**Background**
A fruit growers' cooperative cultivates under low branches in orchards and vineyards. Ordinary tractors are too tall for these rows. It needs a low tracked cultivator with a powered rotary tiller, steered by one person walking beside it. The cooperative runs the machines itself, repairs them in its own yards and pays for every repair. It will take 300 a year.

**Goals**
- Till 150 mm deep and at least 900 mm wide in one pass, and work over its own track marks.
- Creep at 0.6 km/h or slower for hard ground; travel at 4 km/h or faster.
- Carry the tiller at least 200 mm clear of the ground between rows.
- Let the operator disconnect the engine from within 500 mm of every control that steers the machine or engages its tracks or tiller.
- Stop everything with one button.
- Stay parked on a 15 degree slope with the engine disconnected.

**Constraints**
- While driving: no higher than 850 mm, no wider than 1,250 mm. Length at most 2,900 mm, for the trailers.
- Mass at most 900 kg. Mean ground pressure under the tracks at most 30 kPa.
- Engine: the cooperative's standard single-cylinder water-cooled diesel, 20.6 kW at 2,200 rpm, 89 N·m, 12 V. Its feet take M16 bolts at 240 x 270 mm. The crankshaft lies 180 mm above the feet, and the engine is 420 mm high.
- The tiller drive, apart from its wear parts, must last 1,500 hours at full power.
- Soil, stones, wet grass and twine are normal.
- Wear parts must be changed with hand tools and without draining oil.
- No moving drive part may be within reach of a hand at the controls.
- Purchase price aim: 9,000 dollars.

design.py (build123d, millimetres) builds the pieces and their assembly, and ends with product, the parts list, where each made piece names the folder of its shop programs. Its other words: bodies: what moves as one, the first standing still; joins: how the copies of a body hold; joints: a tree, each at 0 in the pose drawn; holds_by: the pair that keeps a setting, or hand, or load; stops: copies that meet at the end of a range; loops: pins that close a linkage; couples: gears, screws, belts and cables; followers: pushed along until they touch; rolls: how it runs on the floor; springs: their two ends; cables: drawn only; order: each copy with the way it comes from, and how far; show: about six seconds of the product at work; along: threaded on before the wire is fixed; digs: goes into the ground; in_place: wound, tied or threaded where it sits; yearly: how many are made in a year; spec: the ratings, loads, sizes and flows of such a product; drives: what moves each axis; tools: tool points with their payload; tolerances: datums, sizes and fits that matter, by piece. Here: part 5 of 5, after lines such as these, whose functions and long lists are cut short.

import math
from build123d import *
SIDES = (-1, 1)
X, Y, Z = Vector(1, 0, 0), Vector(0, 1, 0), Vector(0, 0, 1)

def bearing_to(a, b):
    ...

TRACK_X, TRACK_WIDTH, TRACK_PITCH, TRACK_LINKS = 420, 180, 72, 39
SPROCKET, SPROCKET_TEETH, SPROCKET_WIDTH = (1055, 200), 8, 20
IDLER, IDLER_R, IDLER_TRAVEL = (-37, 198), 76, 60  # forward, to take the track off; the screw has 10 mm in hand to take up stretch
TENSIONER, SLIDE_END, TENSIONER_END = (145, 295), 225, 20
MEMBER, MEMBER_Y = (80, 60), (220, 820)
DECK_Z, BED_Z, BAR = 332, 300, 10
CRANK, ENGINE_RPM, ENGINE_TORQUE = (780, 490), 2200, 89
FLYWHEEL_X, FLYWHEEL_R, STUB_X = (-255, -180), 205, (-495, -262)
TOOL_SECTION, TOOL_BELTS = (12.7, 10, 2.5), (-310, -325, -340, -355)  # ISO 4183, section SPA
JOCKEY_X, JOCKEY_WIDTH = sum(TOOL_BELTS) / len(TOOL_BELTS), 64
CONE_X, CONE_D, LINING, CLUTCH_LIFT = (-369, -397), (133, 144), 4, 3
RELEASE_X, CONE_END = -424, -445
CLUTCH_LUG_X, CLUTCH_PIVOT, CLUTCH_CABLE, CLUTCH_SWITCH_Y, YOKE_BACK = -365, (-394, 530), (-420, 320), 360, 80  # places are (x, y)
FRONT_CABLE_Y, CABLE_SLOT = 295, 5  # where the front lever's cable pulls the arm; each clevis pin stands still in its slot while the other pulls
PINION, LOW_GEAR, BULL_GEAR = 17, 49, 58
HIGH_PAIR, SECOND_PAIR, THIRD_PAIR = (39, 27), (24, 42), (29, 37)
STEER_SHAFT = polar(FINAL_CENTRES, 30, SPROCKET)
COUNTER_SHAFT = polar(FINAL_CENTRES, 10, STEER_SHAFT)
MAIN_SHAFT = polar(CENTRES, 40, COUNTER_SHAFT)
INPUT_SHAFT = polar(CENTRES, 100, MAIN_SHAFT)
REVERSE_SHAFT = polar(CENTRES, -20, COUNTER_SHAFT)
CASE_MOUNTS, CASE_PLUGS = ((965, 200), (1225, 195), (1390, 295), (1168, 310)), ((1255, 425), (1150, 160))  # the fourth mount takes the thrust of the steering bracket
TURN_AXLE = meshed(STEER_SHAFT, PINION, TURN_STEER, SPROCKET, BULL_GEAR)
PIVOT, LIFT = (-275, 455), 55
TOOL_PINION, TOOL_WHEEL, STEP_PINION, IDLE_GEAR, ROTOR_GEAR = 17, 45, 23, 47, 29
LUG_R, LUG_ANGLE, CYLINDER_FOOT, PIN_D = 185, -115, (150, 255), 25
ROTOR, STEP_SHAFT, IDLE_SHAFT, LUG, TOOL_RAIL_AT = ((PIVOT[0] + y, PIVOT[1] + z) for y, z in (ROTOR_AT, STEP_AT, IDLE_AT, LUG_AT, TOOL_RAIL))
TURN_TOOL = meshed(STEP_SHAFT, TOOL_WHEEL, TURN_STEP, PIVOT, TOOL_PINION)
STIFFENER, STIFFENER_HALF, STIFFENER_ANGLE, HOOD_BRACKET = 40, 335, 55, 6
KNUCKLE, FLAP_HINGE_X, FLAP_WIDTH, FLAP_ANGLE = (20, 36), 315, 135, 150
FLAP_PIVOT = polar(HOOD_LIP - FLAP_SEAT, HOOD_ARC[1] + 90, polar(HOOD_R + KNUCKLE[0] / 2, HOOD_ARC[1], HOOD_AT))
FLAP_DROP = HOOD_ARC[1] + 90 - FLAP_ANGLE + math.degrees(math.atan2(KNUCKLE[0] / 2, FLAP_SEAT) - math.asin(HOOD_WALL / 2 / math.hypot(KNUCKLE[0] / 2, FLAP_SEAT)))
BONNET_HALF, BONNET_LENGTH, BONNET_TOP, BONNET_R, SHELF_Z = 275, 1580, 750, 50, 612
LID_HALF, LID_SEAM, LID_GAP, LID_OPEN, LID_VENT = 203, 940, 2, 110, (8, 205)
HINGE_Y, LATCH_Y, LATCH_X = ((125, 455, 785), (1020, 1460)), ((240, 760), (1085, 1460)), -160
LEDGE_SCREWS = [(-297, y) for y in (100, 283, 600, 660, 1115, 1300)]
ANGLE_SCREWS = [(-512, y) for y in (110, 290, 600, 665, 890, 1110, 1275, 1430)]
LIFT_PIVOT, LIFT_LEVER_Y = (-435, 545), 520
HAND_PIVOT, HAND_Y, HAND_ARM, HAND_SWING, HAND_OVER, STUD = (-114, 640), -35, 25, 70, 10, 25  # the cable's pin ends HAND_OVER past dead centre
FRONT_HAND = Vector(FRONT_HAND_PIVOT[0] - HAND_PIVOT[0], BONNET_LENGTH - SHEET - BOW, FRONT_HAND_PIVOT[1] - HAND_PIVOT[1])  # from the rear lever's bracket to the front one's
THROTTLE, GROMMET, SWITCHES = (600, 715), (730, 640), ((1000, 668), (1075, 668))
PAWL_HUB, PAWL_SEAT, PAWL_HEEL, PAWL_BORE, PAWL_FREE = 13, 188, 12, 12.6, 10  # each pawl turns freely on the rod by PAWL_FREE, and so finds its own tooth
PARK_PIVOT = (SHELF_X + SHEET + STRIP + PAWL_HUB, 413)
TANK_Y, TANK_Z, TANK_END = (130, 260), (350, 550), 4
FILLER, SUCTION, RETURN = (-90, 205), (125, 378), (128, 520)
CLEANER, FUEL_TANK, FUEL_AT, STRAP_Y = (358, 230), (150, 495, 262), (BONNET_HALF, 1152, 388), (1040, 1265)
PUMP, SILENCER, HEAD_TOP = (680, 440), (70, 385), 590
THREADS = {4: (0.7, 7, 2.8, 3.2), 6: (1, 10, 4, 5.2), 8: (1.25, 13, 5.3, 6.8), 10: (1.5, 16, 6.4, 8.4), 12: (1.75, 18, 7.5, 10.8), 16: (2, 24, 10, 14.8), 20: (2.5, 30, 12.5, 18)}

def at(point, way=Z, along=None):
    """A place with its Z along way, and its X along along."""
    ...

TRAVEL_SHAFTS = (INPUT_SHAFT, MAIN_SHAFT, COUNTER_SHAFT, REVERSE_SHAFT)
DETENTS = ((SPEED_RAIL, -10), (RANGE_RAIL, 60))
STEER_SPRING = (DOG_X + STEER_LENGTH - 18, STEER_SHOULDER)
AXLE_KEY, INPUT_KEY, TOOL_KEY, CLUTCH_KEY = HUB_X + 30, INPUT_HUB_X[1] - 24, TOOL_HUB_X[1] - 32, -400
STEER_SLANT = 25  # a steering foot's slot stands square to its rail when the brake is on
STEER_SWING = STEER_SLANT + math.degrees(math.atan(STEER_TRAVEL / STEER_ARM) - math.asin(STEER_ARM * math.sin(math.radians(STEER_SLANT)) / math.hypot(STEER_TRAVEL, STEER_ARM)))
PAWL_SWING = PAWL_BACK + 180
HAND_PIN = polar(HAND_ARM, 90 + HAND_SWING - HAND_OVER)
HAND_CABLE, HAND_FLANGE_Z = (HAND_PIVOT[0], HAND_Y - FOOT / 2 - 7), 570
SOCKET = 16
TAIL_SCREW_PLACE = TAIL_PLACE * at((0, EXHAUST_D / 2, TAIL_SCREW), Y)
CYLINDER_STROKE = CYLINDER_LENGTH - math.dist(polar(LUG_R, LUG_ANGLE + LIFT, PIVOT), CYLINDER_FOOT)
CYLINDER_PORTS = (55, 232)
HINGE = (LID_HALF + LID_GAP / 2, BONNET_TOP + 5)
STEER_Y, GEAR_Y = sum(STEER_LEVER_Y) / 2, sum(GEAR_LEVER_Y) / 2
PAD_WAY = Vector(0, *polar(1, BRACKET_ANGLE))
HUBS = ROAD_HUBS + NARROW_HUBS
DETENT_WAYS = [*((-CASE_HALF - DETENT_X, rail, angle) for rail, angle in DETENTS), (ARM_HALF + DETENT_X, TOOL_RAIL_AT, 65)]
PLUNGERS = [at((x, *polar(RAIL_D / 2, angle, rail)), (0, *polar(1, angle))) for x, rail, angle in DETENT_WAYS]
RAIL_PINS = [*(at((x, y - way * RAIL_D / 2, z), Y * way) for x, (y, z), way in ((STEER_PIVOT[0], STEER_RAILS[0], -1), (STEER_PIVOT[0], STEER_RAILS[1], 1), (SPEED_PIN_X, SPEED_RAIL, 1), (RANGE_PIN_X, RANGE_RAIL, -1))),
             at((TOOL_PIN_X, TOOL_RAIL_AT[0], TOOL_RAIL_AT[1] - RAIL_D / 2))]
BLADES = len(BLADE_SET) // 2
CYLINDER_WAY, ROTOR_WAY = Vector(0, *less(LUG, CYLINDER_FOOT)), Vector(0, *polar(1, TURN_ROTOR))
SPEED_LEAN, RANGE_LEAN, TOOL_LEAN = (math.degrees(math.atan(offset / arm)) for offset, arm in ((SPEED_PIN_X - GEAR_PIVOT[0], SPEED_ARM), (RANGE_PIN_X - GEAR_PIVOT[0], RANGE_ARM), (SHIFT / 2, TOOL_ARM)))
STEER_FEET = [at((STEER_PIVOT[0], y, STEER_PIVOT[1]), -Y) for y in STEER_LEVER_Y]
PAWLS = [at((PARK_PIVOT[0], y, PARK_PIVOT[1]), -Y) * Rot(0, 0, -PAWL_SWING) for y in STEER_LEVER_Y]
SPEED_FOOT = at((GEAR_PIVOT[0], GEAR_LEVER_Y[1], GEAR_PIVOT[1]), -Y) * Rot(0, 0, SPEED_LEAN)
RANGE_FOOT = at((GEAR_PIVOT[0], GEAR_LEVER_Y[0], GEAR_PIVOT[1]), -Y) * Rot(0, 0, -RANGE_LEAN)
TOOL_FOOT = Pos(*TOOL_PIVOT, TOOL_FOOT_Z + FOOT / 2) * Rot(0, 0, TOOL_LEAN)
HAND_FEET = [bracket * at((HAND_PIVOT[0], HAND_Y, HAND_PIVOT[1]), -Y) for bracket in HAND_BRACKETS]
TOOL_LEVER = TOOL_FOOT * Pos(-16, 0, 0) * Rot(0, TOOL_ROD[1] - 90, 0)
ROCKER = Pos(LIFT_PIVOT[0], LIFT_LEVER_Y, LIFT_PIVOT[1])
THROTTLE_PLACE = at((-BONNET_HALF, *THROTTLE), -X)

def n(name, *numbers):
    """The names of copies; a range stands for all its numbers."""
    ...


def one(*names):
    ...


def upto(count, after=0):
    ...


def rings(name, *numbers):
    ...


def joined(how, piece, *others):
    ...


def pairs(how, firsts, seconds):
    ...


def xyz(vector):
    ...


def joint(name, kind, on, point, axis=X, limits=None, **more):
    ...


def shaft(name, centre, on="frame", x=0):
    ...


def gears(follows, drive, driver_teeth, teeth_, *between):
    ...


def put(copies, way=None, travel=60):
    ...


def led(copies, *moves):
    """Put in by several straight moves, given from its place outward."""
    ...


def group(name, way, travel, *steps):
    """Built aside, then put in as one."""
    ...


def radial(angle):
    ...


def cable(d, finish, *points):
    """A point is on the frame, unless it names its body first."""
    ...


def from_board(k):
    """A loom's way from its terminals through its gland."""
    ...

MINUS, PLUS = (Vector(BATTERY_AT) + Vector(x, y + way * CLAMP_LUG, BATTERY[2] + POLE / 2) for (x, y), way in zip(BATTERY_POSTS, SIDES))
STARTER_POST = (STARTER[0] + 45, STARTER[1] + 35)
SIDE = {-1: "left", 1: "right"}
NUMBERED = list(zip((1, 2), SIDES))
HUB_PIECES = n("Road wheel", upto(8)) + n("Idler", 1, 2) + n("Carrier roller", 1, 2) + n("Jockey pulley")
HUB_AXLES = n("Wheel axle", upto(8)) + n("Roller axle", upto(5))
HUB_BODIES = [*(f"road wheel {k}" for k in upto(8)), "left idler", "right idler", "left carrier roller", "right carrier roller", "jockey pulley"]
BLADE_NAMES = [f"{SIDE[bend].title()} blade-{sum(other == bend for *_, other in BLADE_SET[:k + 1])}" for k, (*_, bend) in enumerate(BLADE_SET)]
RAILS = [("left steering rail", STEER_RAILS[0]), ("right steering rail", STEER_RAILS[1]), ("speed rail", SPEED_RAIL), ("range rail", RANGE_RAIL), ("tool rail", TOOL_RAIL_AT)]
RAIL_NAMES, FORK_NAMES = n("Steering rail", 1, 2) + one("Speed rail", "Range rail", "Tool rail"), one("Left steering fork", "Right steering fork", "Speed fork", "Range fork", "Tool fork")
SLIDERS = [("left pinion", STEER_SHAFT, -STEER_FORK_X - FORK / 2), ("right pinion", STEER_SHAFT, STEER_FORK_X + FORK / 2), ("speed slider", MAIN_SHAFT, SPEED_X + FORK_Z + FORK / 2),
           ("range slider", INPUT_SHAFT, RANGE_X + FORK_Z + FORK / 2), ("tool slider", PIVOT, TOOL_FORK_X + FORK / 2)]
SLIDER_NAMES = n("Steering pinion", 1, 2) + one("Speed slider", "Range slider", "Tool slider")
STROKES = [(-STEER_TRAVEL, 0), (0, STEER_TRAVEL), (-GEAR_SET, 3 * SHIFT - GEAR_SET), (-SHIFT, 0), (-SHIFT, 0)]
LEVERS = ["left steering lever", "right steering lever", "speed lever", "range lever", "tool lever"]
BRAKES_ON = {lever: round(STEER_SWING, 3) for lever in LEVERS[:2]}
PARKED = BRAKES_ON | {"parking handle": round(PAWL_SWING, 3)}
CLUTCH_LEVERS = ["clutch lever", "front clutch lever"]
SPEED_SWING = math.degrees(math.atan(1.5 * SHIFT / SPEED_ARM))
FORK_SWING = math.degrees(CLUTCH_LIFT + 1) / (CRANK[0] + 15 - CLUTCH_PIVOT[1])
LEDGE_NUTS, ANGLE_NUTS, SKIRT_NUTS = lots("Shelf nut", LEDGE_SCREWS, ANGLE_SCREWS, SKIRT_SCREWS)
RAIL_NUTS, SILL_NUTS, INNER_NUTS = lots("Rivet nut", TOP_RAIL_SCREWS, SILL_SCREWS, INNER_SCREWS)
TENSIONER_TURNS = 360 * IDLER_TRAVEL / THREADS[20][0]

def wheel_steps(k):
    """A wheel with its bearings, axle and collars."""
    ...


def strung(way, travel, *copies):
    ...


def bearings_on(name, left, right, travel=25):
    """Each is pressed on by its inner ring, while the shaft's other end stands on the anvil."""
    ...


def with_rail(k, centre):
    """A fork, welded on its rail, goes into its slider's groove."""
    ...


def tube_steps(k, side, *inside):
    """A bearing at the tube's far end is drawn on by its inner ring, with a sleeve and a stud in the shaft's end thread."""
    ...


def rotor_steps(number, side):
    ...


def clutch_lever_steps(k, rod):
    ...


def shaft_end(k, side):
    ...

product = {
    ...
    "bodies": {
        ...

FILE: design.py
        "front clutch lever": ["Hand foot-2", "Front hand lever-1", "Hand grip-2", "Cable sleeve-2", "Cable bolt-2"],
        "input shaft": [*one("Input shaft", "Input key", "Travel pulley"), "End washer-3", "End bolt-3", "Gear circlip-17", *n("Gearbox bearing inner", 1, 2)],
        "main shaft": [*one("Main shaft", "High gear", "Low gear"), *n("Gear circlip", upto(4)), *n("Gearbox bearing inner", 3, 4)],
        "counter shaft": [*one("Counter shaft", "Counter pinion", "Third gear", "Second gear"), "Low gear-2", *n("Gear circlip", upto(8, 4)), *n("Gearbox bearing inner", 5, 6)],
        "reverse shaft": [*one("Reverse shaft", "Reverse pinion"), "Third gear-2", *n("Gear circlip", upto(4, 12)), *n("Gearbox bearing inner", 7, 8)],
        "steering shaft": [*one("Steering shaft", "Centre gear"), *n("Spring seat", 1, 2), *n("Steering spring", 1, 2), *n("Gearbox bearing inner", 9, 10)],
        **{f"{SIDE[side]} sprocket": [*(f"{name}-{k}" for name in ("Half axle", "Bull gear", "Sprocket", "Sprocket hub", "Hub key", "End washer", "End bolt")),
                                      *n("Wheel circlip", 2 * k - 1, 2 * k), *n("Shaft bearing inner", k, k + 4)] for k, side in NUMBERED},
        **{body: [name] for (body, *_), name in zip(SLIDERS, SLIDER_NAMES)},
        **{body: [RAIL_NAMES[k], FORK_NAMES[k], f"Rail pin-{k + 1}", *n("Fork rib", k + 1) * (k < 2)] for k, (body, _) in enumerate(RAILS)},
        **{f"detent {k}": n("Detent ball", k) for k in upto(3)},
        **{LEVERS[k - 1]: [f"{name}-{k}" for name in ("Steering foot", "Steering lever", "Steering grip")] for k in (1, 2)},
        "parking handle": [*one("Parking rod", "Parking handle"), "Lever clip-7"],
        **{f"{SIDE[side]} pawl": n("Parking pawl", k) for k, side in NUMBERED},
        "speed lever": one("Speed foot", "Speed lever"),
        "range lever": one("Range foot", "Range lever", "Knob"),
        "tool lever": [*one("Tool foot", "Tool lever"), "Knob-2"],
        "lift lever": one("Valve rocker", "Lift lever", "Lift grip"),
        "throttle": one("Throttle lever"),
        "lift": [*one("Arm case left", "Arm case right", "End cap", "Tool lever bracket", "Lever stud", "Hood", "Hood stiffener"), *n("Case screw", upto(12, 12)), *n("Case dowel", 3, 4), *n("Oil plug", 3, 4),
                 *n("Axle tube", 3, 4), *n("Tube screw", upto(8, 8)), "Hub seal-3", *n("Rotor seal", 1, 2), *n("Shaft bearing outer", 3, 4, upto(5, 6)), *n("Rotor bearing outer", 1, 2), *n("Rotor shim", 1, 2), "Detent-3",
                 *n("Lever bracket bolt", 1, 2), "Lever clip-5", "Cylinder pin-2", *n("Pin circlip", 2, 4), *n("Hood end", 1, 2), *n("Hood bracket", 1, 2), *n("Hood bolt", upto(6)),
                 *n("Knuckle", upto(4, 2)), *n("Flap bolt", 1, 2), *n("Flap nut", 1, 2)],
        "cylinder": one("Cylinder barrel"),
        "cylinder rod": one("Cylinder rod"),
        "tool shaft": [*one("Tool shaft", "Tool pulley"), "Hub key-3", "End washer-4", "End bolt-4", *n("Shaft bearing inner", 3, 4, 7)],
        "step shaft": [*one("Step shaft", "Tool wheel", "Step pinion"), *n("Wheel circlip", 5, 6), *n("Shaft bearing inner", 8, 9)],
        "idle shaft": [*one("Idle shaft", "Idle gear"), *n("Wheel circlip", 7, 8), *n("Shaft bearing inner", 10, 11)],
        "rotor": [*one("Rotor shaft", "Rotor gear"), *(copy for name in ("Rotor circlip", "Rotor bearing inner", "Rotor tube", "Seal cup", "Cross bolt", "Cross nut") for copy in n(name, 1, 2)),
                  *BLADE_NAMES, *(copy for name in ("Blade holder", "Blade bolt", "Blade nut") for copy in n(name, upto(2 * BLADES)))],
        "flap": ["Flap-1", *n("Knuckle", 1, 2)],
        "rear lid": ["Rear lid-1", "Lid guard-1", *n("Hinge leaf", upto(3)), *n("Latch", 1, 2), *n("Rivet", upto(4), upto(4, 16))],
        "front lid": ["Front lid-1", *n("Hinge leaf", 4, 5), *n("Latch", 3, 4), *n("Rivet", upto(4, 4))],
    },
    # The bearings inside the two gearboxes are pressed on their shafts; their outer rings slide in G7 seats, shut in between the shaft and a shoulder.
    "joins": [
        *(join for k, side in NUMBERED for join in (
            *joined("weld", f"Frame plate-{k}", one("Rear crossmember", "Front crossmember"), n("Engine bearer", 1, 2), n("Crossbar", 1, 2), n("Pivot pad", k)),
            *joined("weld", f"Track beam-{k}", "Front crossmember-1", n("Tensioner tube", k), n("Roller cheek", 2 * k - 1, 2 * k)),
            *joined("weld", f"Tensioner tube-{k}", "Rear crossmember-1", n("Tensioner end", k)),
            *joined("weld", f"Idler slide-{k}", n("Idler fork", k), n("Slide cap", k)),
            *joined("weld", f"Rotor tube-{k}", n("Blade holder", upto(BLADES, BLADES * (k - 1))), n("Seal cup", k)),
            *joined("weld", f"Tank end-{k}", one("Tank body", "Tank top")),
            *joined("weld", f"Hood bracket-{k}", one("Hood", "Hood stiffener")),
            *joined("press", f"Axle tube-{k}", n("Shaft bearing outer", k + 4), n("Hub seal", k)),
            *joined("press", f"Half axle-{k}", n("Shaft bearing inner", k, k + 4)),
            *joined("press", f"Travel case {SIDE[side]}-1", n("Brake cup", k)),
            *joined("press", f"Arm case {SIDE[side]}-1", n("Rotor seal", k)))),
        *joined("weld", "Rear crossmember-1", n("Cylinder lug", 1, 2)),
        *joined("weld", "Frame plate-1", one("Steering bracket", "Gear lever bracket", "Jockey bracket"), n("Outrigger", 1, 2)),
        *joined("weld", "Guard strip-1", n("Outrigger", 1, 2)),
        *joined("weld", "Pivot pad-1", "Guard lug-1"),
        *joined("weld", "Parking rod-1", "Parking handle-1"),
        *joined("weld", "Clutch bracket-1", one("Clutch foot", "Clutch lug"), "Lever stud-2"),
        *pairs("weld", n("Fork rib", 1, 2) * 2, FORK_NAMES[:2] + RAIL_NAMES[:2]),
        *pairs("weld", n("Sprocket", 1, 2), n("Sprocket hub", 1, 2)),
        *pairs("weld", FORK_NAMES, RAIL_NAMES),
        *pairs("weld", n("Steering lever", 1, 2) + one("Speed lever", "Range lever", "Tool lever", "Hand lever", "Clutch arm"),
               n("Steering foot", 1, 2) + one("Speed foot", "Range foot", "Tool foot", "Hand foot", "Clutch fork")),
        *joined("weld", "Tool lever bracket-1", "Lever stud-1"),
        *joined("weld", "Hand foot-2", "Front hand lever-1"),
        *(join for k in (1, 2) for join in joined("weld", f"Hand bracket-{k}", n("Hand stud", k), n("Hand stop", k))),
        *joined("weld", "Hood-1", n("Hood end", 1, 2), "Hood stiffener-1", n("Knuckle", 3, 4)),  # each hinge's right knuckle is a sleeve, through which the lock nut squeezes the flap's
        *joined("weld", "Flap-1", n("Knuckle", 1, 2)),
        *pairs("weld", n("Post", upto(4)), n("Post foot", upto(4))),
        *(join for rail in one("Sill", "Top rail") for join in joined("weld", rail, n("Post", 2, 4), "Middle post-1")),
        *joined("weld", "Rear bow-1", n("Post", 1, 2)),
        *joined("weld", "Front bow-1", n("Post", 3, 4)),
        *(join for sheet in one("Bonnet left", "Bonnet right") for join in joined("weld", sheet, one("Rear bow", "Middle bow", "Front bow"))),
        *joined("weld", "Top rail-1", one("Middle bow", "Bonnet right")),
        *joined("weld", "Shelf ledge-1", "Bonnet left-1", n("Shelf rib", upto(3))),
        *joined("weld", "Shelf angle-1", n("Shelf rib", upto(3))),
        *joined("weld", "Bonnet right-1", n("Hinge", upto(5))),
        *joined("weld", "Rear lid-1", n("Hinge leaf", upto(3))),
        *joined("weld", "Front lid-1", n("Hinge leaf", 4, 5)),
        *joined("weld", "Belt guard-1", "Belt guard band-1"),
        *joined("weld", "Tank top-1", "Tank body-1", n("Tank socket", 1, 2)),
        *joined("weld", "Tank body-1", "Tank socket-3"),
        *(join for k in upto(len(HUBS)) for join in (*joined("press", HUB_PIECES[k - 1], n("Wheel bearing outer", 2 * k - 1, 2 * k)), *joined("press", HUB_AXLES[k - 1], n("Wheel bearing inner", 2 * k - 1, 2 * k)))),
        *(join for k, name in enumerate(one("Input shaft", "Main shaft", "Counter shaft", "Reverse shaft", "Steering shaft")) for join in joined("press", name, n("Gearbox bearing inner", 2 * k + 1, 2 * k + 2))),
        *joined("press", "Steering shaft-1", "Centre gear-1"),
        *joined("press", "Travel case left-1", "Input seal-1"),
        *joined("press", "Travel case right-1", n("Case dowel", 1, 2)),
        *joined("press", "Arm case right-1", n("Case dowel", 3, 4)),
        *joined("press", "Axle tube-3", "Shaft bearing outer-7", "Hub seal-3"),
        *joined("press", "Axle tube-4", "End cap-1"),
        *joined("press", "Tool shaft-1", n("Shaft bearing inner", 3, 4, 7)),
        *joined("press", "Step shaft-1", n("Shaft bearing inner", 8, 9)),
        *joined("press", "Idle shaft-1", n("Shaft bearing inner", 10, 11)),
        *joined("press", "Rotor shaft-1", n("Rotor bearing inner", 1, 2)),
        *joined("press", "Crankshaft-1", n("Shaft bearing inner", 12, 13)),
        *joined("press", "Clutch pulley-1", n("Shaft bearing outer", 12, 13)),
        *joined("press", "Clutch cone-1", "Release bearing inner-1"),
        *joined("glue", "Clutch cone-1", "Clutch lining-1"),
        *pairs("press", n("Rail pin", upto(5)) + n("Lever pin", 1, 2), RAIL_NAMES + one("Steering bracket", "Gear lever bracket")),
        *pairs("press", n("Steering grip", 1, 2) + n("Lift grip") + n("Hand grip", 1, 2), n("Steering lever", 1, 2) + one("Lift lever", "Hand lever", "Front hand lever")),
        *joined("press", "Steering bracket-1", "Parking bush-1"),
        *joined("press", "Side guard-1", n("Clinch nut", upto(3))),
        *joined("press", "Shelf ledge-1", LEDGE_NUTS),
        *joined("press", "Shelf angle-1", ANGLE_NUTS, SKIRT_NUTS),
        *joined("press", "Battery tray-1", n("Hold-down nut", 1, 2)),
        *joined("crimp", "Top rail-1", RAIL_NUTS, INNER_NUTS),  # rivet nuts are upset behind the wall
        *joined("crimp", "Sill-1", SILL_NUTS),
        *joined("press", "Relay base-1", n("Board standoff", upto(4)), n("Cover standoff", 1, 2)),
        *joined("clamp", "Intake hose-1", n("Hose clip", 1, 2), one("Air cleaner", "Intake cap")),
        *joined("clamp", "Inlet elbow-1", n("Hose clip", 3, 4)),
        *joined("press", "Inlet elbow-1", one("Air cleaner", "Engine")),  # pushed on, and then clamped by the clips
        *joined("clamp", "Battery-1", n("Battery clamp", 1, 2)),
        *pairs("snap", n("Pin circlip", upto(4)), n("Cylinder pin", 1, 2, 1, 2)),
    ],
    "joints": [
        # The tensioners are run as far as changing a track needs; nothing stops them there, and their screws come right out
        *(joint(f"{SIDE[side]} tensioner", "screw", "frame", (side * TRACK_X, TENSIONER[1], IDLER[1]), Y, (0, TENSIONER_TURNS), pitch=THREADS[20][0],
                holds_by=[f"Tensioner nut-{k}", f"Tensioner end-{k}"]) for k, side in NUMBERED),
        *(joint(f"{SIDE[side]} idler fork", "slide", "frame", (side * TRACK_X, TENSIONER[0], IDLER[1]), Y, (0, IDLER_TRAVEL), after={f"{SIDE[side]} tensioner": TENSIONER_TURNS}) for side in SIDES),
        *(shaft(body, centre, f"{body} fork" if centre == IDLER else "frame", x) for body, (x, centre, *_) in zip(HUB_BODIES, HUBS)),
        shaft("crank", CRANK),
        shaft("clutch pulley", CRANK, "crank", JOCKEY_X) | {"holds_by": one("Clutch lining", "Clutch pulley")},
        joint("clutch cone", "slide", "crank", (CLUTCH_KEY, *CRANK), -X, (0, CLUTCH_LIFT)),
        shaft("release bearing", CRANK, "clutch cone", RELEASE_X),
        joint("clutch fork", "hinge", "frame", (*CLUTCH_PIVOT, CRANK[1]), Z, (0, FORK_SWING)),
        # Either lever takes the clutch out and keeps it out: the rear one serves the tool lever, the front one the gear and steering levers.
        *(joint(lever, "hinge", "frame", foot.position, Y, (0, HAND_SWING)) for lever, foot in zip(CLUTCH_LEVERS, HAND_FEET)),
        *(shaft(f"{name} shaft", centre) for name, centre in zip(("input", "main", "counter", "reverse", "steering"), (*TRAVEL_SHAFTS, STEER_SHAFT))),
        *(shaft(f"{SIDE[side]} sprocket", SPROCKET, x=side * TRACK_X) for side in SIDES),
        joint("lift", "hinge", "frame", (0, *PIVOT), X, (0, LIFT)),
        joint("cylinder", "hinge", "frame", (0, *CYLINDER_FOOT), X, (-4, 2)),
        joint("cylinder rod", "slide", "cylinder", (0, *LUG), -CYLINDER_WAY, (0, math.ceil(CYLINDER_STROKE))),
        *(shaft(name, centre, "lift") for name, centre in (("tool shaft", PIVOT), ("step shaft", STEP_SHAFT), ("idle shaft", IDLE_SHAFT), ("rotor", ROTOR))),
        joint("flap", "hinge", "lift", (0, *FLAP_PIVOT), X, (-150, FLAP_DROP), holds_by=n("Knuckle", 1, 3)),
        *(joint(body, "slide", on, (x, *centre), X, stroke) for (body, centre, x), on, stroke in zip(SLIDERS, ("steering shaft", "steering shaft", "main shaft", "input shaft", "tool shaft"), STROKES)),
        *(joint(body, "slide", "lift" if k == 4 else "frame", (0, *rail), X, STROKES[k], **({"holds_by": [f"Detent ball-{k - 1}", RAIL_NAMES[k]]} if k > 1 else {})) for k, (body, rail) in enumerate(RAILS)),
        *(joint(f"detent {k + 1}", "slide", "lift" if k == 2 else "frame", PLUNGERS[k].position, radial(angle), (0, 1.4)) for k, (*_, angle) in enumerate(DETENT_WAYS)),
        *(joint(lever, "hinge", "frame", foot.position, -Y, (0, STEER_SWING)) for lever, foot in zip(LEVERS, STEER_FEET)),

        # To park, the handle is lifted and each steering lever pulled hard; its load then keeps its pawl in the tooth. When both are pulled again, the handle's weight throws the pawls out.
        joint("parking handle", "hinge", "frame", (PARK_PIVOT[0], STEER_Y, PARK_PIVOT[1]), -Y, (0, PAWL_SWING), after=BRAKES_ON, holds_by="hand"),
        *(joint(f"{SIDE[side]} pawl", "hinge", "parking handle", pawl.position, Y, (0, PAWL_FREE), after=PARKED) for side, pawl in zip(SIDES, PAWLS)),
        joint("speed lever", "hinge", "frame", SPEED_FOOT.position, -Y, (-SPEED_SWING - SPEED_LEAN, SPEED_SWING - SPEED_LEAN)),
        joint("range lever", "hinge", "frame", RANGE_FOOT.position, -Y, (0, 2 * RANGE_LEAN)),
        joint("tool lever", "hinge", "lift", TOOL_FOOT.position, -Z, (0, 2 * TOOL_LEAN)),
        joint("lift lever", "hinge", "frame", ROCKER.position, Y, (-12, 12), holds_by=one("Valve rocker", "Valve")),  # the valve's own spring centres it
        joint("throttle", "hinge", "frame", THROTTLE_PLACE.position, -X, (0, 70), holds_by=one("Throttle lever", "Throttle")),
        *(joint(name, "hinge", "frame", (HINGE[0], ys[0], HINGE[1]), Y, (0, LID_OPEN)) for name, ys in zip(("rear lid", "front lid"), HINGE_Y)),
    ],
    "stops": [
        {"joint": "flap", "at": round(FLAP_DROP, 3), "between": one("Flap", "Hood")},
        *({"joint": lever, "at": end, "between": [f"Hand foot-{k}", f"Hand stop-{k}"]} for k, lever in enumerate(CLUTCH_LEVERS, 1) for end in (0, HAND_SWING)),
        *({"joint": "parking handle", "at": end, "between": one("Parking pawl", stop)} for end, stop in ((0, "Guard strip"), (PARKED["parking handle"], "Steering foot"))),
        *({"joint": f"{SIDE[side]} pawl", "at": end, "between": [f"Parking pawl-{k}", "Parking rod-1"]} for k, side in NUMBERED for end in (0, PAWL_FREE)),
        {"joint": "rear lid", "at": LID_OPEN, "between": one("Hinge leaf", "Hinge")},
        {"joint": "front lid", "at": LID_OPEN, "between": ["Hinge leaf-4", "Hinge-4"]},
    ],
    "loops": [
        {"between": ["cylinder rod", "lift"], "at": [0, *LUG], "axis": [1, 0, 0]},
        *({"between": [RAILS[k][0], body], "at": [x, *centre], "axis": [1, 0, 0]} for k, (body, centre, x) in enumerate(SLIDERS)),
        *({"between": [LEVERS[k], RAILS[k][0]], "type": "slot", "at": xyz((pin * Pos(0, 0, 22)).position), "axis": [0, 0, 1] if k == 4 else [0, 1, 0], "along": xyz(Plane(foot * Rot(0, 0, -STEER_SLANT * (k < 2))).y_dir)}
          for k, (pin, foot) in enumerate(zip(RAIL_PINS, (*STEER_FEET, SPEED_FOOT, RANGE_FOOT, TOOL_FOOT)))),
    ],
    "couples": [
        {"follows": "input shaft", "drive": "crank", "between": one("Travel pulley", "Clutch pulley"), "belt": "Travel belt-1"},
        gears("main shaft", "input shaft", PINION, LOW_GEAR, *one("Low gear", "Range slider")),
        gears("counter shaft", "main shaft", *THIRD_PAIR, *one("Third gear", "Speed slider")),
        gears("reverse shaft", "counter shaft", LOW_GEAR, PINION, "Reverse pinion-1", "Low gear-2"),
        gears("steering shaft", "counter shaft", PINION, BULL_GEAR, *one("Centre gear", "Counter pinion")),
        *(gears(f"{SIDE[side]} sprocket", "steering shaft", PINION, BULL_GEAR, f"Bull gear-{k}", f"Steering pinion-{k}") for k, side in NUMBERED),
        *({"follows": body, "drive": f"{SIDE[x / TRACK_X]} sprocket", "between": [HUB_PIECES[k], f"Sprocket-{1 + (x > 0)}"], "belt": f"Track-{1 + (x > 0)}"}
          for k, (body, (x, *_)) in enumerate(zip(HUB_BODIES[:-1], HUBS))),
        {"follows": "tool shaft", "drive": "crank", "between": one("Tool pulley", "Clutch pulley"), "belt": "Tool belt-1"},
        {"follows": "jockey pulley", "drive": "crank", "between": one("Jockey pulley", "Clutch pulley"), "belt": "Tool belt-2", "crossed": True},
        gears("step shaft", "tool shaft", TOOL_PINION, TOOL_WHEEL, *one("Tool wheel", "Tool slider")),
        gears("idle shaft", "step shaft", STEP_PINION, IDLE_GEAR, *one("Idle gear", "Step pinion")),
        gears("rotor", "idle shaft", IDLE_GEAR, ROTOR_GEAR, *one("Rotor gear", "Idle gear")),
        *({"follows": "clutch fork", "drive": lever, "ratio": FORK_SWING / HAND_SWING, "cable": True} for lever in CLUTCH_LEVERS),
    ],
    "followers": [
        {"joint": "clutch cone", "between": one("Release bearing outer", "Clutch fork"), "toward": -1},
        *({"joint": f"detent {k}", "between": [f"Detent ball-{k}", RAIL_NAMES[k + 1]], "toward": -1} for k in upto(3)),
    ],
    "springs": [
        {"copy": "Clutch spring-1", "from": ["crank", [STUB_X[0], *CRANK]], "to": ["clutch cone", [CONE_END - 2, *CRANK]]},
        *({"copy": f"Steering spring-{k}", "from": ["steering shaft", [side * STEER_SPRING[1], *STEER_SHAFT]], "to": [f"{SIDE[side]} pinion", [side * STEER_SPRING[0], *STEER_SHAFT]]} for k, side in NUMBERED),
    ],
    # The road wheels roll inside the tracks, and the tracks on the floor; the sprockets drive them
    "rolls": {"along": [0, 1, 0], "wheels": [["road wheel 2", "Road wheel-2"], ["road wheel 6", "Road wheel-6"]], "driven_by": "road wheel 2"},
    "drives": [
        {"joint": "crank", "by": one("Engine", "Crankshaft"), "rated": ENGINE_TORQUE, "peak": 100, "speed": 6 * ENGINE_RPM},
        {"joint": "lift", "by": one("Cylinder barrel", "Cylinder rod"), "rated": 2900, "peak": 4100, "speed": 36, "brake": True},  # at 10 and 14 MPa; its brake is the shut valve
    ],
    "tools": [{"on": "Rotor shaft-1", "at": [0, *ROTOR], "payload_kg": 50}],  # the soil that rotor and hood carry
    "digs": [*BLADE_NAMES, *n("Blade holder", upto(2 * BLADES)), *n("Rotor tube", 1, 2), *one("Arm case left", "Arm case right")],
    # 12 V from the 80 Ah battery, which the engine's alternator charges with 15 A. The starter takes 250 A by 25 mm2 cables.
    # From the starter's post, the engine loom (5 x 2.5 mm2) feeds the relay board and its 15 A fuse, and brings back the starter solenoid (10 A),
    # the fuel solenoid (2 A) and the oil and coolant switches. The panel loom (7 x 1 mm2) reaches key switch, stop button and clutch switch.
    # The stop button drops the fuel relay, which stops the engine and with it every drive; the starter works only with the clutch out.
    # Looms and hoses are tied to the bonnet's posts and rails every 300 mm; the ties are left out
    "cables": [
        cable(9, "red plastic", PLUS, PLUS + 20 * Y, (290, 704, 566), (250, 716, 545), (190, 780, 530), (180, 900, 590), (130, *STARTER_POST), (75, *STARTER_POST)),
        cable(9, "black plastic", MINUS, MINUS - 15 * Y, (282, 302, 582), (240, 320, 590), (170, 400, 590), (120, 450, 570)),
        cable(8, "black plastic", *from_board(0), (262, 830, 520), (205, 900, 555), (140, 985, 640), (75, *STARTER_POST)),
        cable(8, "black plastic", *from_board(1), (262, 780, 505), (200, 860, 545), (165, 930, 670), (60, 1060, 715), (-150, 1040, 690), (42 - BONNET_HALF, *SWITCHES[0])),
        cable(4, "black plastic", (42 - BONNET_HALF, *SWITCHES[0]), (-200, 1037, SWITCHES[0][1]), (42 - BONNET_HALF, *SWITCHES[1])),
        cable(4, "black plastic", (42 - BONNET_HALF, *SWITCHES[0]), (-200, 950, 700), (-190, 780, 722), (-205, 540, 690), (-205, 420, 560), (-235, 365, 500), (-300, CLUTCH_SWITCH_Y, CRANK[1]), (CLUTCH_LUG_X + 20, CLUTCH_SWITCH_Y, CRANK[1])),
        cable(4, "black plastic", (75, *STARTER_POST), (140, 940, 640), (168, 800, 590), (175, 640, 560), (178, 583, 540)),
        # Clutch and throttle cables. Each of the clutch's is a 4 mm 1 x 19 rope with an eye and a clevis, in a lined 9 mm long-lay sheath, drawn as one line
        cable(5, "black plastic", ("clutch lever", (HAND_PIVOT[0] + HAND_PIN[0] + 2, HAND_CABLE[1], HAND_PIVOT[1] + HAND_PIN[1] - 8)), (*HAND_CABLE, HAND_FLANGE_Z + 18), (*HAND_CABLE, HAND_FLANGE_Z - 5), (*HAND_CABLE, HAND_FLANGE_Z - 45),
              (-160, 40, 470), (-182, 200, 480), (-196, 285, CRANK[1]), *((x, CLUTCH_CABLE[1], CRANK[1]) for x in (-255, -335, CLUTCH_LUG_X - BAR)), ("clutch fork", (CLUTCH_CABLE[0] + 11, CLUTCH_CABLE[1], CRANK[1]))),
        # The front lever's cable runs back between flywheel and track, tied to the axle tube and the front crossmember
        cable(5, "black plastic", ("front clutch lever", FRONT_HAND + (HAND_PIVOT[0] + HAND_PIN[0] + 2, HAND_CABLE[1], HAND_PIVOT[1] + HAND_PIN[1] - 8)),
              *(FRONT_HAND + (*HAND_CABLE, HAND_FLANGE_Z + up) for up in (18, -5, -45, -100)), (-290, 1485, 295), (-290, 1385, 254), (-290, 1280, 251), (-290, SPROCKET[0], 249), (-285, MEMBER_Y[1], 235), (-268, 630, 230),
              (-222, 455, 262), (-180, 360, 345), (-190, 312, 435), (-245, 297, 481), *((x, FRONT_CABLE_Y, CRANK[1]) for x in (-305, -335, CLUTCH_LUG_X - BAR)), ("clutch fork", (CLUTCH_CABLE[0] + 11, FRONT_CABLE_Y, CRANK[1]))),
        cable(5, "black plastic", (-289, THROTTLE[0] + 105, 644), (1 - BONNET_HALF, *GROMMET), (-264, 770, 655), (-260, 830, 700), (-220, 870, 722), (0, 870, 700), (140, 840, 650), (160, 640, 610), (178, 560, 563)),
        # Fuel line; oil from the tank to the pump, the valve, both ends of the cylinder, and back through the filter.
        # The hoses pass under the belts, which come off without opening them.
        cable(10, "black rubber", (320, FUEL_AT[1] - FUEL_TANK[1] / 2, 425), (305, 850, 430), (250, 760, 470), (240, 620, 520), (205, 560, 540)),
        cable(26, "black rubber", (SUCTION[0], TANK_Y[1] + SOCKET + 35, SUCTION[1]), (140, 380, 378), (188, 500, 410), (194, PUMP[0] - 34, PUMP[1])),
        cable(16, "black rubber", (194, PUMP[0], PUMP[1] - 42), (205, 675, 310), (162, 650, 240), (-162, 640, 240), (-270, 630, 265), (-325, 625, 345), (-420, 640, 355), (-480, 660, 400), (-487, LIFT_LEVER_Y + 75, 430)),
        *(cable(14, "black rubber", (-487, LIFT_LEVER_Y - 45, z), (-487, 330, z - 5), (-470, 190, low + 10), (-390, 110, low), (-230, 102, low), *way,
                *(("cylinder", (at((0, *CYLINDER_FOOT), CYLINDER_WAY) * Pos(0, out, port)).position) for out in (70, 42)))
          for z, low, way, port in ((415, 362, [(-130, 98, 375), (-45, 98, 375)], CYLINDER_PORTS[0]), (445, 382, [(-130, 70, 410), (-50, -40, 415)], CYLINDER_PORTS[1]))),
        cable(16, "black rubber", (-487, LIFT_LEVER_Y - 45, 490), (-487, 330, 475), (-470, 190, 420), (-390, 110, 403), (-230, 102, 405), (-100, 90, 470), (20, 70, RETURN[1]), (RETURN[0] - 32, 70, RETURN[1])),
    ],
    "order": [
        put("Rear crossmember-1"),
        *(step for k, side in NUMBERED for step in (put(n("Tensioner tube", k), X * side, 20), put(n("Tensioner end", k), Y, 20), put(n("Track beam", k), -Z, 20))),
        put("Front crossmember-1", Z, 20), put(n("Roller cheek", upto(4)), Z, 20), put(n("Cylinder lug", 1, 2), Z, 70), put(n("Frame plate", 1, 2), Z, 140),
        put(n("Engine bearer", 1, 2) + n("Crossbar", 1, 2), Z, 40), put(n("Pivot pad", 1, 2), -PAD_WAY, 20), put("Guard lug-1", -Y, 20),
        put(one("Steering bracket", "Gear lever bracket", "Jockey bracket") + n("Outrigger", 1, 2), -X, 20), put("Guard strip-1", -X, 20),
        *(step for k, side in NUMBERED for step in (
            *group(f"{SIDE[side]} idler fork", -Y, 230, put(n("Idler slide", k)), put(n("Slide cap", k), Y, 20), put(n("Idler fork", k), -Y, 20),
                   *group(HUB_BODIES[7 + k], -Y, 110, *wheel_steps(8 + k)), put(n("Axle bolt", 15 + 2 * k), -X, 28), put(n("Axle bolt", 16 + 2 * k), X, 28)),
            *group(f"{SIDE[side]} tensioner", Y, 100, put(n("Tensioner screw", k)), put(n("Tensioner nut", k), -Y, 110)),
            *group(HUB_BODIES[9 + k], Z, 60, *wheel_steps(10 + k)), led(n("Axle bolt", 19 + 2 * k), -X * 28, Z * 100), led(n("Axle bolt", 20 + 2 * k), X * 28, Z * 100))),

        *group("travel gearbox", Z, 450,
               put("Steering shaft-1"), put("Centre gear-1", X, 180),
               *(step for k, side in NUMBERED for step in strung(X * side, 150, n("Steering pinion", k), n("Steering spring", k), n("Spring seat", k))),
               *bearings_on("Gearbox bearing", 9, 10), *with_rail(0, STEER_SHAFT), *with_rail(1, STEER_SHAFT),
               *(step for k, side in NUMBERED for step in group(f"{SIDE[side]} half axle", radial(bearing_to(STEER_SHAFT, SPROCKET)), 40, put(n("Half axle", k)),
                                                               *strung(-X * side, 45, n("Wheel circlip", 2 * k), n("Bull gear", k), n("Wheel circlip", 2 * k - 1)), put(rings("Shaft bearing", k), X * side, 300))),
               *group("counter shaft", radial(bearing_to(STEER_SHAFT, COUNTER_SHAFT)), 40, put("Counter shaft-1"),
                      *strung(X, 210, "Gear circlip-5", "Low gear-2", n("Gear circlip", 6, 7), "Counter pinion-1", n("Gear circlip", 8, 9), "Third gear-1", n("Gear circlip", 10, 11), "Second gear-1", "Gear circlip-12"),
                      *bearings_on("Gearbox bearing", 5, 6)),
               *group("reverse shaft", radial(bearing_to(COUNTER_SHAFT, REVERSE_SHAFT)), 40, put("Reverse shaft-1"),
                      *strung(X, 210, "Gear circlip-13", "Reverse pinion-1", n("Gear circlip", 14, 15), "Third gear-2", "Gear circlip-16"), *bearings_on("Gearbox bearing", 7, 8)),
               *group("main shaft", radial(bearing_to(COUNTER_SHAFT, MAIN_SHAFT)), 40, put("Main shaft-1"),
                      *strung(-X, 120, "Gear circlip-4", "Low gear-1", n("Gear circlip", 3, 2), "High gear-1", "Gear circlip-1"), put("Speed slider-1", X, 150),
                      *bearings_on("Gearbox bearing", 3, 4), *with_rail(2, MAIN_SHAFT)),
               *group("input shaft", radial(bearing_to(MAIN_SHAFT, INPUT_SHAFT)), 40, put("Input shaft-1"), put("Range slider-1", X, 260), put("Gear circlip-17", X, 210),
                      *bearings_on("Gearbox bearing", 1, 2, 175), *with_rail(3, INPUT_SHAFT)),
               # The case halves and the tubes slide over the outer rings, with no press.
               *(step for k, side in NUMBERED for step in group(
                   f"travel case {SIDE[side]}", X * side, 450, put(f"Travel case {SIDE[side]}-1"), put(n("Brake cup", k), -X * side, 160),
                   put(n("Case dowel", 1, 2), -X, 20) if side > 0 else put("Input seal-1", -X, 15))),
               put("Rail pin-3", Y, 20), put("Rail pin-4", -Y, 20), put(n("Case screw", upto(12)), -X, 25), put(n("Oil plug", 1, 2), X, 20),
               *(put(n("Detent", k + 1) + n("Detent ball", k + 1), radial(angle), 20) for k, (_, angle) in enumerate(DETENTS)),
               *(step for k, side in NUMBERED for step in tube_steps(k, side, rings("Shaft bearing", k + 4), n("Hub seal", k)))),
        *(step for k, side in NUMBERED for step in (
            put(n("Gearbox bolt", upto(len(CASE_MOUNTS), len(CASE_MOUNTS) * (k - 1))), X * side, 33), put(n("Hub key", k), radial(TURN_AXLE), 15),
            *group(f"{SIDE[side]} sprocket", X * side, 70, put(n("Sprocket hub", k)), put(n("Sprocket", k), X * side, 30)), *shaft_end(k, side))),
        *(step for k in upto(8) for step in group(HUB_BODIES[k - 1], -Z, 100, *wheel_steps(k))),
        *(step for k, side in NUMBERED for step in (
            led(n("Axle washer", range(k, 17, 2)), X * side * 10, -Z * 100), led(n("Axle bolt", range(k, 17, 2)), X * side * 28, -Z * 100),
            put(n("Track guard", 2 * k - 1, 2 * k), -Z, 50), put(n("Track guard bolt", upto(4, 4 * k - 4)), X * side, 15))),
        {"put": n("Track", 1, 2), "in_place": "wound"},  # endless: levered on from the side with the idlers run in
        put("Input key-1", Y, 15), led("Travel pulley-1", -X * 52, radial(120) * 300), *shaft_end(3, -1),
        led("Rail pin-2", Y * 20, Z * 300), led("Rail pin-1", -Y * 20, Z * 300), put(n("Lever pin", 1, 2), Y, 50), put("Parking bush-1", -Y, 40),
        *(step for k, (foot, lever, way) in enumerate((("Steering foot-1", "Steering lever-1", -Y), ("Steering foot-2", "Steering lever-2", Y), ("Range foot-1", "Range lever-1", -Y), ("Speed foot-1", "Speed lever-1", Y)))
          for step in ({"group": foot, "steps": [put(foot), put(lever, Z, 20)]}, led(f"@{foot}", way * 16, Z * 350), put(n("Lever clip", k + 1), -X, 15))),

        put(one("Engine", "Crankshaft"), Z, 450), put(n("Engine washer", upto(4)), -Z, 10), put(n("Engine bolt", upto(4)), -Z, 55),
        led(n("Engine nut", 1, 2), Z * 18, -Y * 320, Z * 400), *(led(n("Engine nut", k + 2), Z * 18, X * side * 45, -Y * 150, Z * 400) for k, side in NUMBERED),
        *group("clutch pulley", -X, 250, put("Clutch pulley-1"), put(rings("Shaft bearing", 12), X, 30), put("Clutch spacer-1", -X, 130), put(rings("Shaft bearing", 13), -X, 60)),
        put("Pulley circlip-1", -X, 140), put("Clutch key-1", Y, 10),
        *group("clutch cone", -X, 140, put("Clutch cone-1"), put("Clutch lining-1", X, 35), put(rings("Release bearing"), -X, 30), put("Release circlip-1", -X, 15)),
        put("Clutch spring-1", -X, 55), *shaft_end(5, -1),
        *group("clutch release", -Y, 110, put("Clutch bracket-1"), put("Clutch foot-1", X, 20), put(["Clutch lug-1", "Lever stud-2"], -Z, 20), put(n("Clutch switch") + n("Cable adjuster", 1, 3), X, 35),
               *group("clutch fork", -Z, 30, put("Clutch arm-1"), put("Clutch fork-1", Y, 40)), put("Lever clip-6", -X, 15)),
        put(n("Clutch bolt", upto(4)), -X, 28),
        put("Pump-1", X, 30), put(n("Pump bolt", 1, 2), X, 33),

        *group("arm", -PAD_WAY, 120,
               put("Tool shaft-1"), put("Tool slider-1", X, 90), *bearings_on("Shaft bearing", 3, 4, 320), *with_rail(4, PIVOT),
               *group("step shaft", -Y, 40, put("Step shaft-1"), *strung(X, 90, "Wheel circlip-5", "Step pinion-1", "Tool wheel-1", "Wheel circlip-6"), *bearings_on("Shaft bearing", 8, 9)),
               *group("idle shaft", -Y, 40, put("Idle shaft-1"), *strung(X, 90, "Wheel circlip-7", "Idle gear-1", "Wheel circlip-8"), *bearings_on("Shaft bearing", 10, 11)),
               *group("rotor shaft", -Y, 40, put("Rotor shaft-1"), *strung(X, 220, "Rotor circlip-1", "Rotor gear-1", "Rotor circlip-2"), *bearings_on("Rotor bearing", 1, 2, 175)),
               *(step for k, side in NUMBERED for step in (
                   *group(f"arm case {SIDE[side]}", X * side, 380, put(f"Arm case {SIDE[side]}-1"), put(n("Rotor shim", k), -X * side, 75),
                          put(n("Rotor seal", k), X * side, 20), *[put(n("Case dowel", 3, 4), -X, 20)] * (side > 0)),)),
               put(n("Case screw", upto(12, 12)), -X, 25), put(n("Oil plug", 3, 4), X, 20), put(["Detent-3", "Detent ball-3"], radial(DETENT_WAYS[2][2]), 20),
               *tube_steps(3, -1, rings("Shaft bearing", 7), n("Hub seal", 3)), *tube_steps(4, 1, n("End cap")), *(put(n("Pivot bracket", k), X * side, 130) for k, side in NUMBERED), put("Rail pin-5", Z, 20),
               *group("tool lever bracket", X, 20, put("Tool lever bracket-1"), put("Lever stud-1", Z, 20)), put(n("Lever bracket bolt", 1, 2), X, 28),
               *group("tool lever", Z, 30, put("Tool foot-1"), put("Tool lever-1", -X, 20), put("Knob-2", Plane(TOOL_LEVER).z_dir, 25)), put("Lever clip-5", -X, 15),
               put("Hub key-3", radial(TURN_TOOL), 15), put("Tool pulley-1", -X, 90), *shaft_end(4, -1)),
        put(n("Pivot bolt", upto(8)), PAD_WAY, 38), put(n("Grease nipple", 1, 2), -PAD_WAY, 10),
        put(one("Cylinder barrel", "Cylinder rod"), -Z, 120), put(n("Cylinder pin", 1, 2), X, 65), put(n("Pin circlip", 1, 2), -X, 15), put(n("Pin circlip", 3, 4), X, 15),
        {"put": n("Travel belt", 1, 2) + n("Tool belt", upto(len(TOOL_BELTS))), "in_place": "wound"},  # endless: laid on from the left, the travel belts first with the engine slid forward
        {"group": "jockey pulley", "steps": [*wheel_steps(13), put("Axle washer-17", -X, 10), put("Axle bolt-25", -X, 28)]}, led("@jockey pulley", -Z * 25, -X * 120),
        put("Axle washer-18", X, 10), put("Axle bolt-26", X, 28),
        *(step for k, side in NUMBERED for step in rotor_steps(k, side)),
        *group("hood", radial(58), 320, put("Hood-1"), put("Hood end-1", -X, 20), put("Hood end-2", X, 20), put("Hood stiffener-1", radial(STIFFENER_ANGLE), 20),
               put(n("Hood bracket", 1, 2), radial(STIFFENER_ANGLE - 90), 100), put(n("Knuckle", 3, 4), Z, 20)),
        put(n("Hood bolt", upto(3)), -X, 28), put(n("Hood bolt", upto(3, 3)), X, 28),
        *group("flap", radial(FLAP_ANGLE), 40, put("Flap-1"), put(n("Knuckle", 1, 2), -radial(FLAP_ANGLE), 20)), put(n("Knuckle", 5, 6), Z, 20),
        *(step for k, side in NUMBERED for step in (put(n("Flap bolt", k), X * side, 125), put(n("Flap nut", k), -X * side, 16))),

        *group("oil tank", Z, 80, put("Tank body-1"), put("Tank top-1", Z, 20), put("Tank end-1", -X, 20), put("Tank end-2", X, 20),
               *(put(copy, way, 20) for k, (fitting, way) in enumerate((("Breather-1", Z), ("Suction nipple-1", Y), ("Return filter-1", -Y))) for copy in (f"Tank socket-{k + 1}", fitting))),
        put(n("Tank bolt", 1, 2), -X, 28), put(n("Tank bolt", 3, 4), X, 28), *(led(n("Tank nut", 2 * k - 1, 2 * k), -X * side * 20, -Y * 130, -Z * 400) for k, side in NUMBERED),
        put("Silencer-1", Z, 30), put(n("Silencer bolt", 1, 2), Z, 28),
        *group("bonnet", Z, 450, put("Sill-1"), put("Post-2", -Y, 20), put("Post-4", Y, 20), put("Middle post-1", Z, 20), put("Top rail-1", Z, 50), put("Rear bow-1", -Y, 20), put("Front bow-1", Y, 20),
               put(n("Post", 1, 3), -Z, 100), put(n("Post foot", upto(4)), -Z, 20), put("Middle bow-1", Z, 20), put("Bonnet left-1", Z - X, 30), put("Bonnet right-1", Z + X, 30),
               put("Shelf ledge-1", -Z, 20), put(n("Shelf rib", upto(3)), -Z, 20), put("Shelf angle-1", -X, 50), put(LEDGE_NUTS + ANGLE_NUTS, -Z, 10), put(SKIRT_NUTS + RAIL_NUTS + SILL_NUTS, X, 20),
               put(INNER_NUTS, -X, 20), put("Grommet-1", -X, 10), put(n("Keeper", upto(4)), Z, 20), put(n("Rivet", upto(8, 8)), Z, 20),
               *group("relay box", -X, 45, put("Relay base-1"), put(n("Board standoff", upto(4)) + n("Cover standoff", 1, 2), X, 45), put(n("Gland", 1, 2), X, 15), put(n("Gland nut", 1, 2), -X, 12),
                      put("Relay board-1", -X, 20), put(n("Board screw", upto(4)), -X, 10), put("Relay cover-1", -X, 45), put(n("Cover screw", 1, 2), -X, 10)),
               put(n("Relay box screw", 1, 2), -X, 23), *clutch_lever_steps(2, "Front hand lever-1")),
        led(n("Foot bolt", 1, 2), Z * 23, -Y * 60), led(n("Foot bolt", 3, 4), Z * 23, Y * 60),
        put("Rear panel-1", -Y, 20), put("Front panel-1", Y, 20), put(n("Panel screw", upto(7)), -Y, 12), put(n("Panel screw", upto(7, 7)), Y, 12), put("Tail pipe-1", -Y, 130), put("Tail pipe screw-1", Plane(TAIL_SCREW_PLACE).z_dir, 12),
        *group("side guard", -X, 280, put("Side guard-1"), put(n("Clinch nut", upto(3)), Y, 10), put(one("Valve", "Valve rocker"), X, 20), put(n("Valve bolt", upto(4)), -X, 15)),
        put(n("Side screw", upto(10)), -X, 13), put(n("Parking pawl", 1, 2), -Z, 85),
        *group("parking handle", Y, 360, put("Parking rod-1"), put("Parking handle-1", Y, 20)), put("Lever clip-7", -Z, 15),
        put("Lift lever-1", Z, 70), put("Shelf-1", Z, 200), put(n("Shelf screw", upto(len(LEDGE_SCREWS + ANGLE_SCREWS))), Z, 13),
        put([*n("Steering grip", 1, 2), "Lift grip-1"], Z, 105), put("Knob-1", Plane(RANGE_FOOT).y_dir, 25),
        put(one("Key switch", "Stop button"), -X, 50), led(n("Switch nut", 1, 2), X * 45, X * 25 + Z * 40, X * 40, Z * 100),
        put(one("Throttle", "Throttle lever"), -X, 20), put(n("Throttle screw", 1, 2), -X, 15), led(n("Throttle nut", 1, 2), X * 110, Z * 120),
        *group("belt guard", -X, 260, put("Belt guard-1"), put("Belt guard band-1", X, 20)), put(n("Belt guard screw", upto(3)), -Y, 13), put(n("Belt guard screw", 4, 5), -Z, 13),
        *clutch_lever_steps(1, "Hand lever-1"),
        *group("battery tray", X, 30, put("Battery tray-1"), put(n("Hold-down nut", 1, 2), -X, 10)), put(n("Tray screw", 1, 2), X, 23), put("Battery-1", Z, 60), put("Battery strap-1", Z, 200), put(n("Hold-down screw", 1, 2), X, 12),
        put(n("Battery clamp", 1, 2), Z, 20), put("Battery lid-1", X, 30), put(n("Tray screw", 3, 4), X, 23),
        put("Air cleaner-1", X, 30), put("Intake cap-1", X, 30), put(n("Intake screw", upto(3)), X, 23),
        {"put": one("Intake hose", "Inlet elbow"), "in_place": "threaded"},  # bent, and pushed onto both spigots
        {"put": n("Hose clip", upto(4)), "in_place": "opened"},
        *group("fuel tank", X, 30, put("Fuel tank-1"), put(n("Fuel strap", 1, 2), X, 160)), put(n("Strap screw", upto(4)), X, 23),
        *(step for name, hinges, latches, rivets in (("Rear lid", upto(3), (1, 2), upto(4)), ("Front lid", (4, 5), (3, 4), upto(4, 4)))
          for step in group(name.lower(), Z, 40, put(n(name)), *(put(n("Hinge", k) + n("Hinge leaf", k), Z, 20) for k in hinges), put(n("Latch", *latches), Z, 20), put(n("Rivet", rivets), Z, 20),
                            *[put("Lid guard-1", Z, 20), put(n("Rivet", upto(4, 16)), Z, 20)] * (name == "Rear lid"))),
    ],
    "show": [
        {"move": {"crank": -1440}, "seconds": 1.5, "steady": True},
        {"move": {"crank": -3600, "lift": LIFT - 1, "flap": 40}, "seconds": 2, "steady": True},
        {"move": {"crank": -6480}, "seconds": 2, "steady": True},
        {"move": {"crank": -7920, "lift": 0, "flap": 0}, "seconds": 1.5, "steady": True},
    ],
    "tolerances": {"together": [["Travel case left", "Travel case right"], ["Arm case left", "Arm case right"]]},
    # A track spins on soil at 400 N m, long before the low gears could pass the engine's whole torque; the rotor can take all of it.
    "spec": {"size": [2490, 1220, 750], "grams": 680000, "volts": 12, "rpm": ENGINE_RPM,
             "flows": [{"of": "oil", "bar": 0.1, "in": [RETURN[0], TANK_Y[0] - SOCKET - 20, RETURN[1]], "out": [SUCTION[0], TANK_Y[1] + SOCKET + 30, SUCTION[1]], "bore": 12}],
             "loads": [*({"joint": f"{SIDE[side]} sprocket", "newton_metres": 400} for side in SIDES), {"joint": "rotor", "newton_metres": 600}]},
}
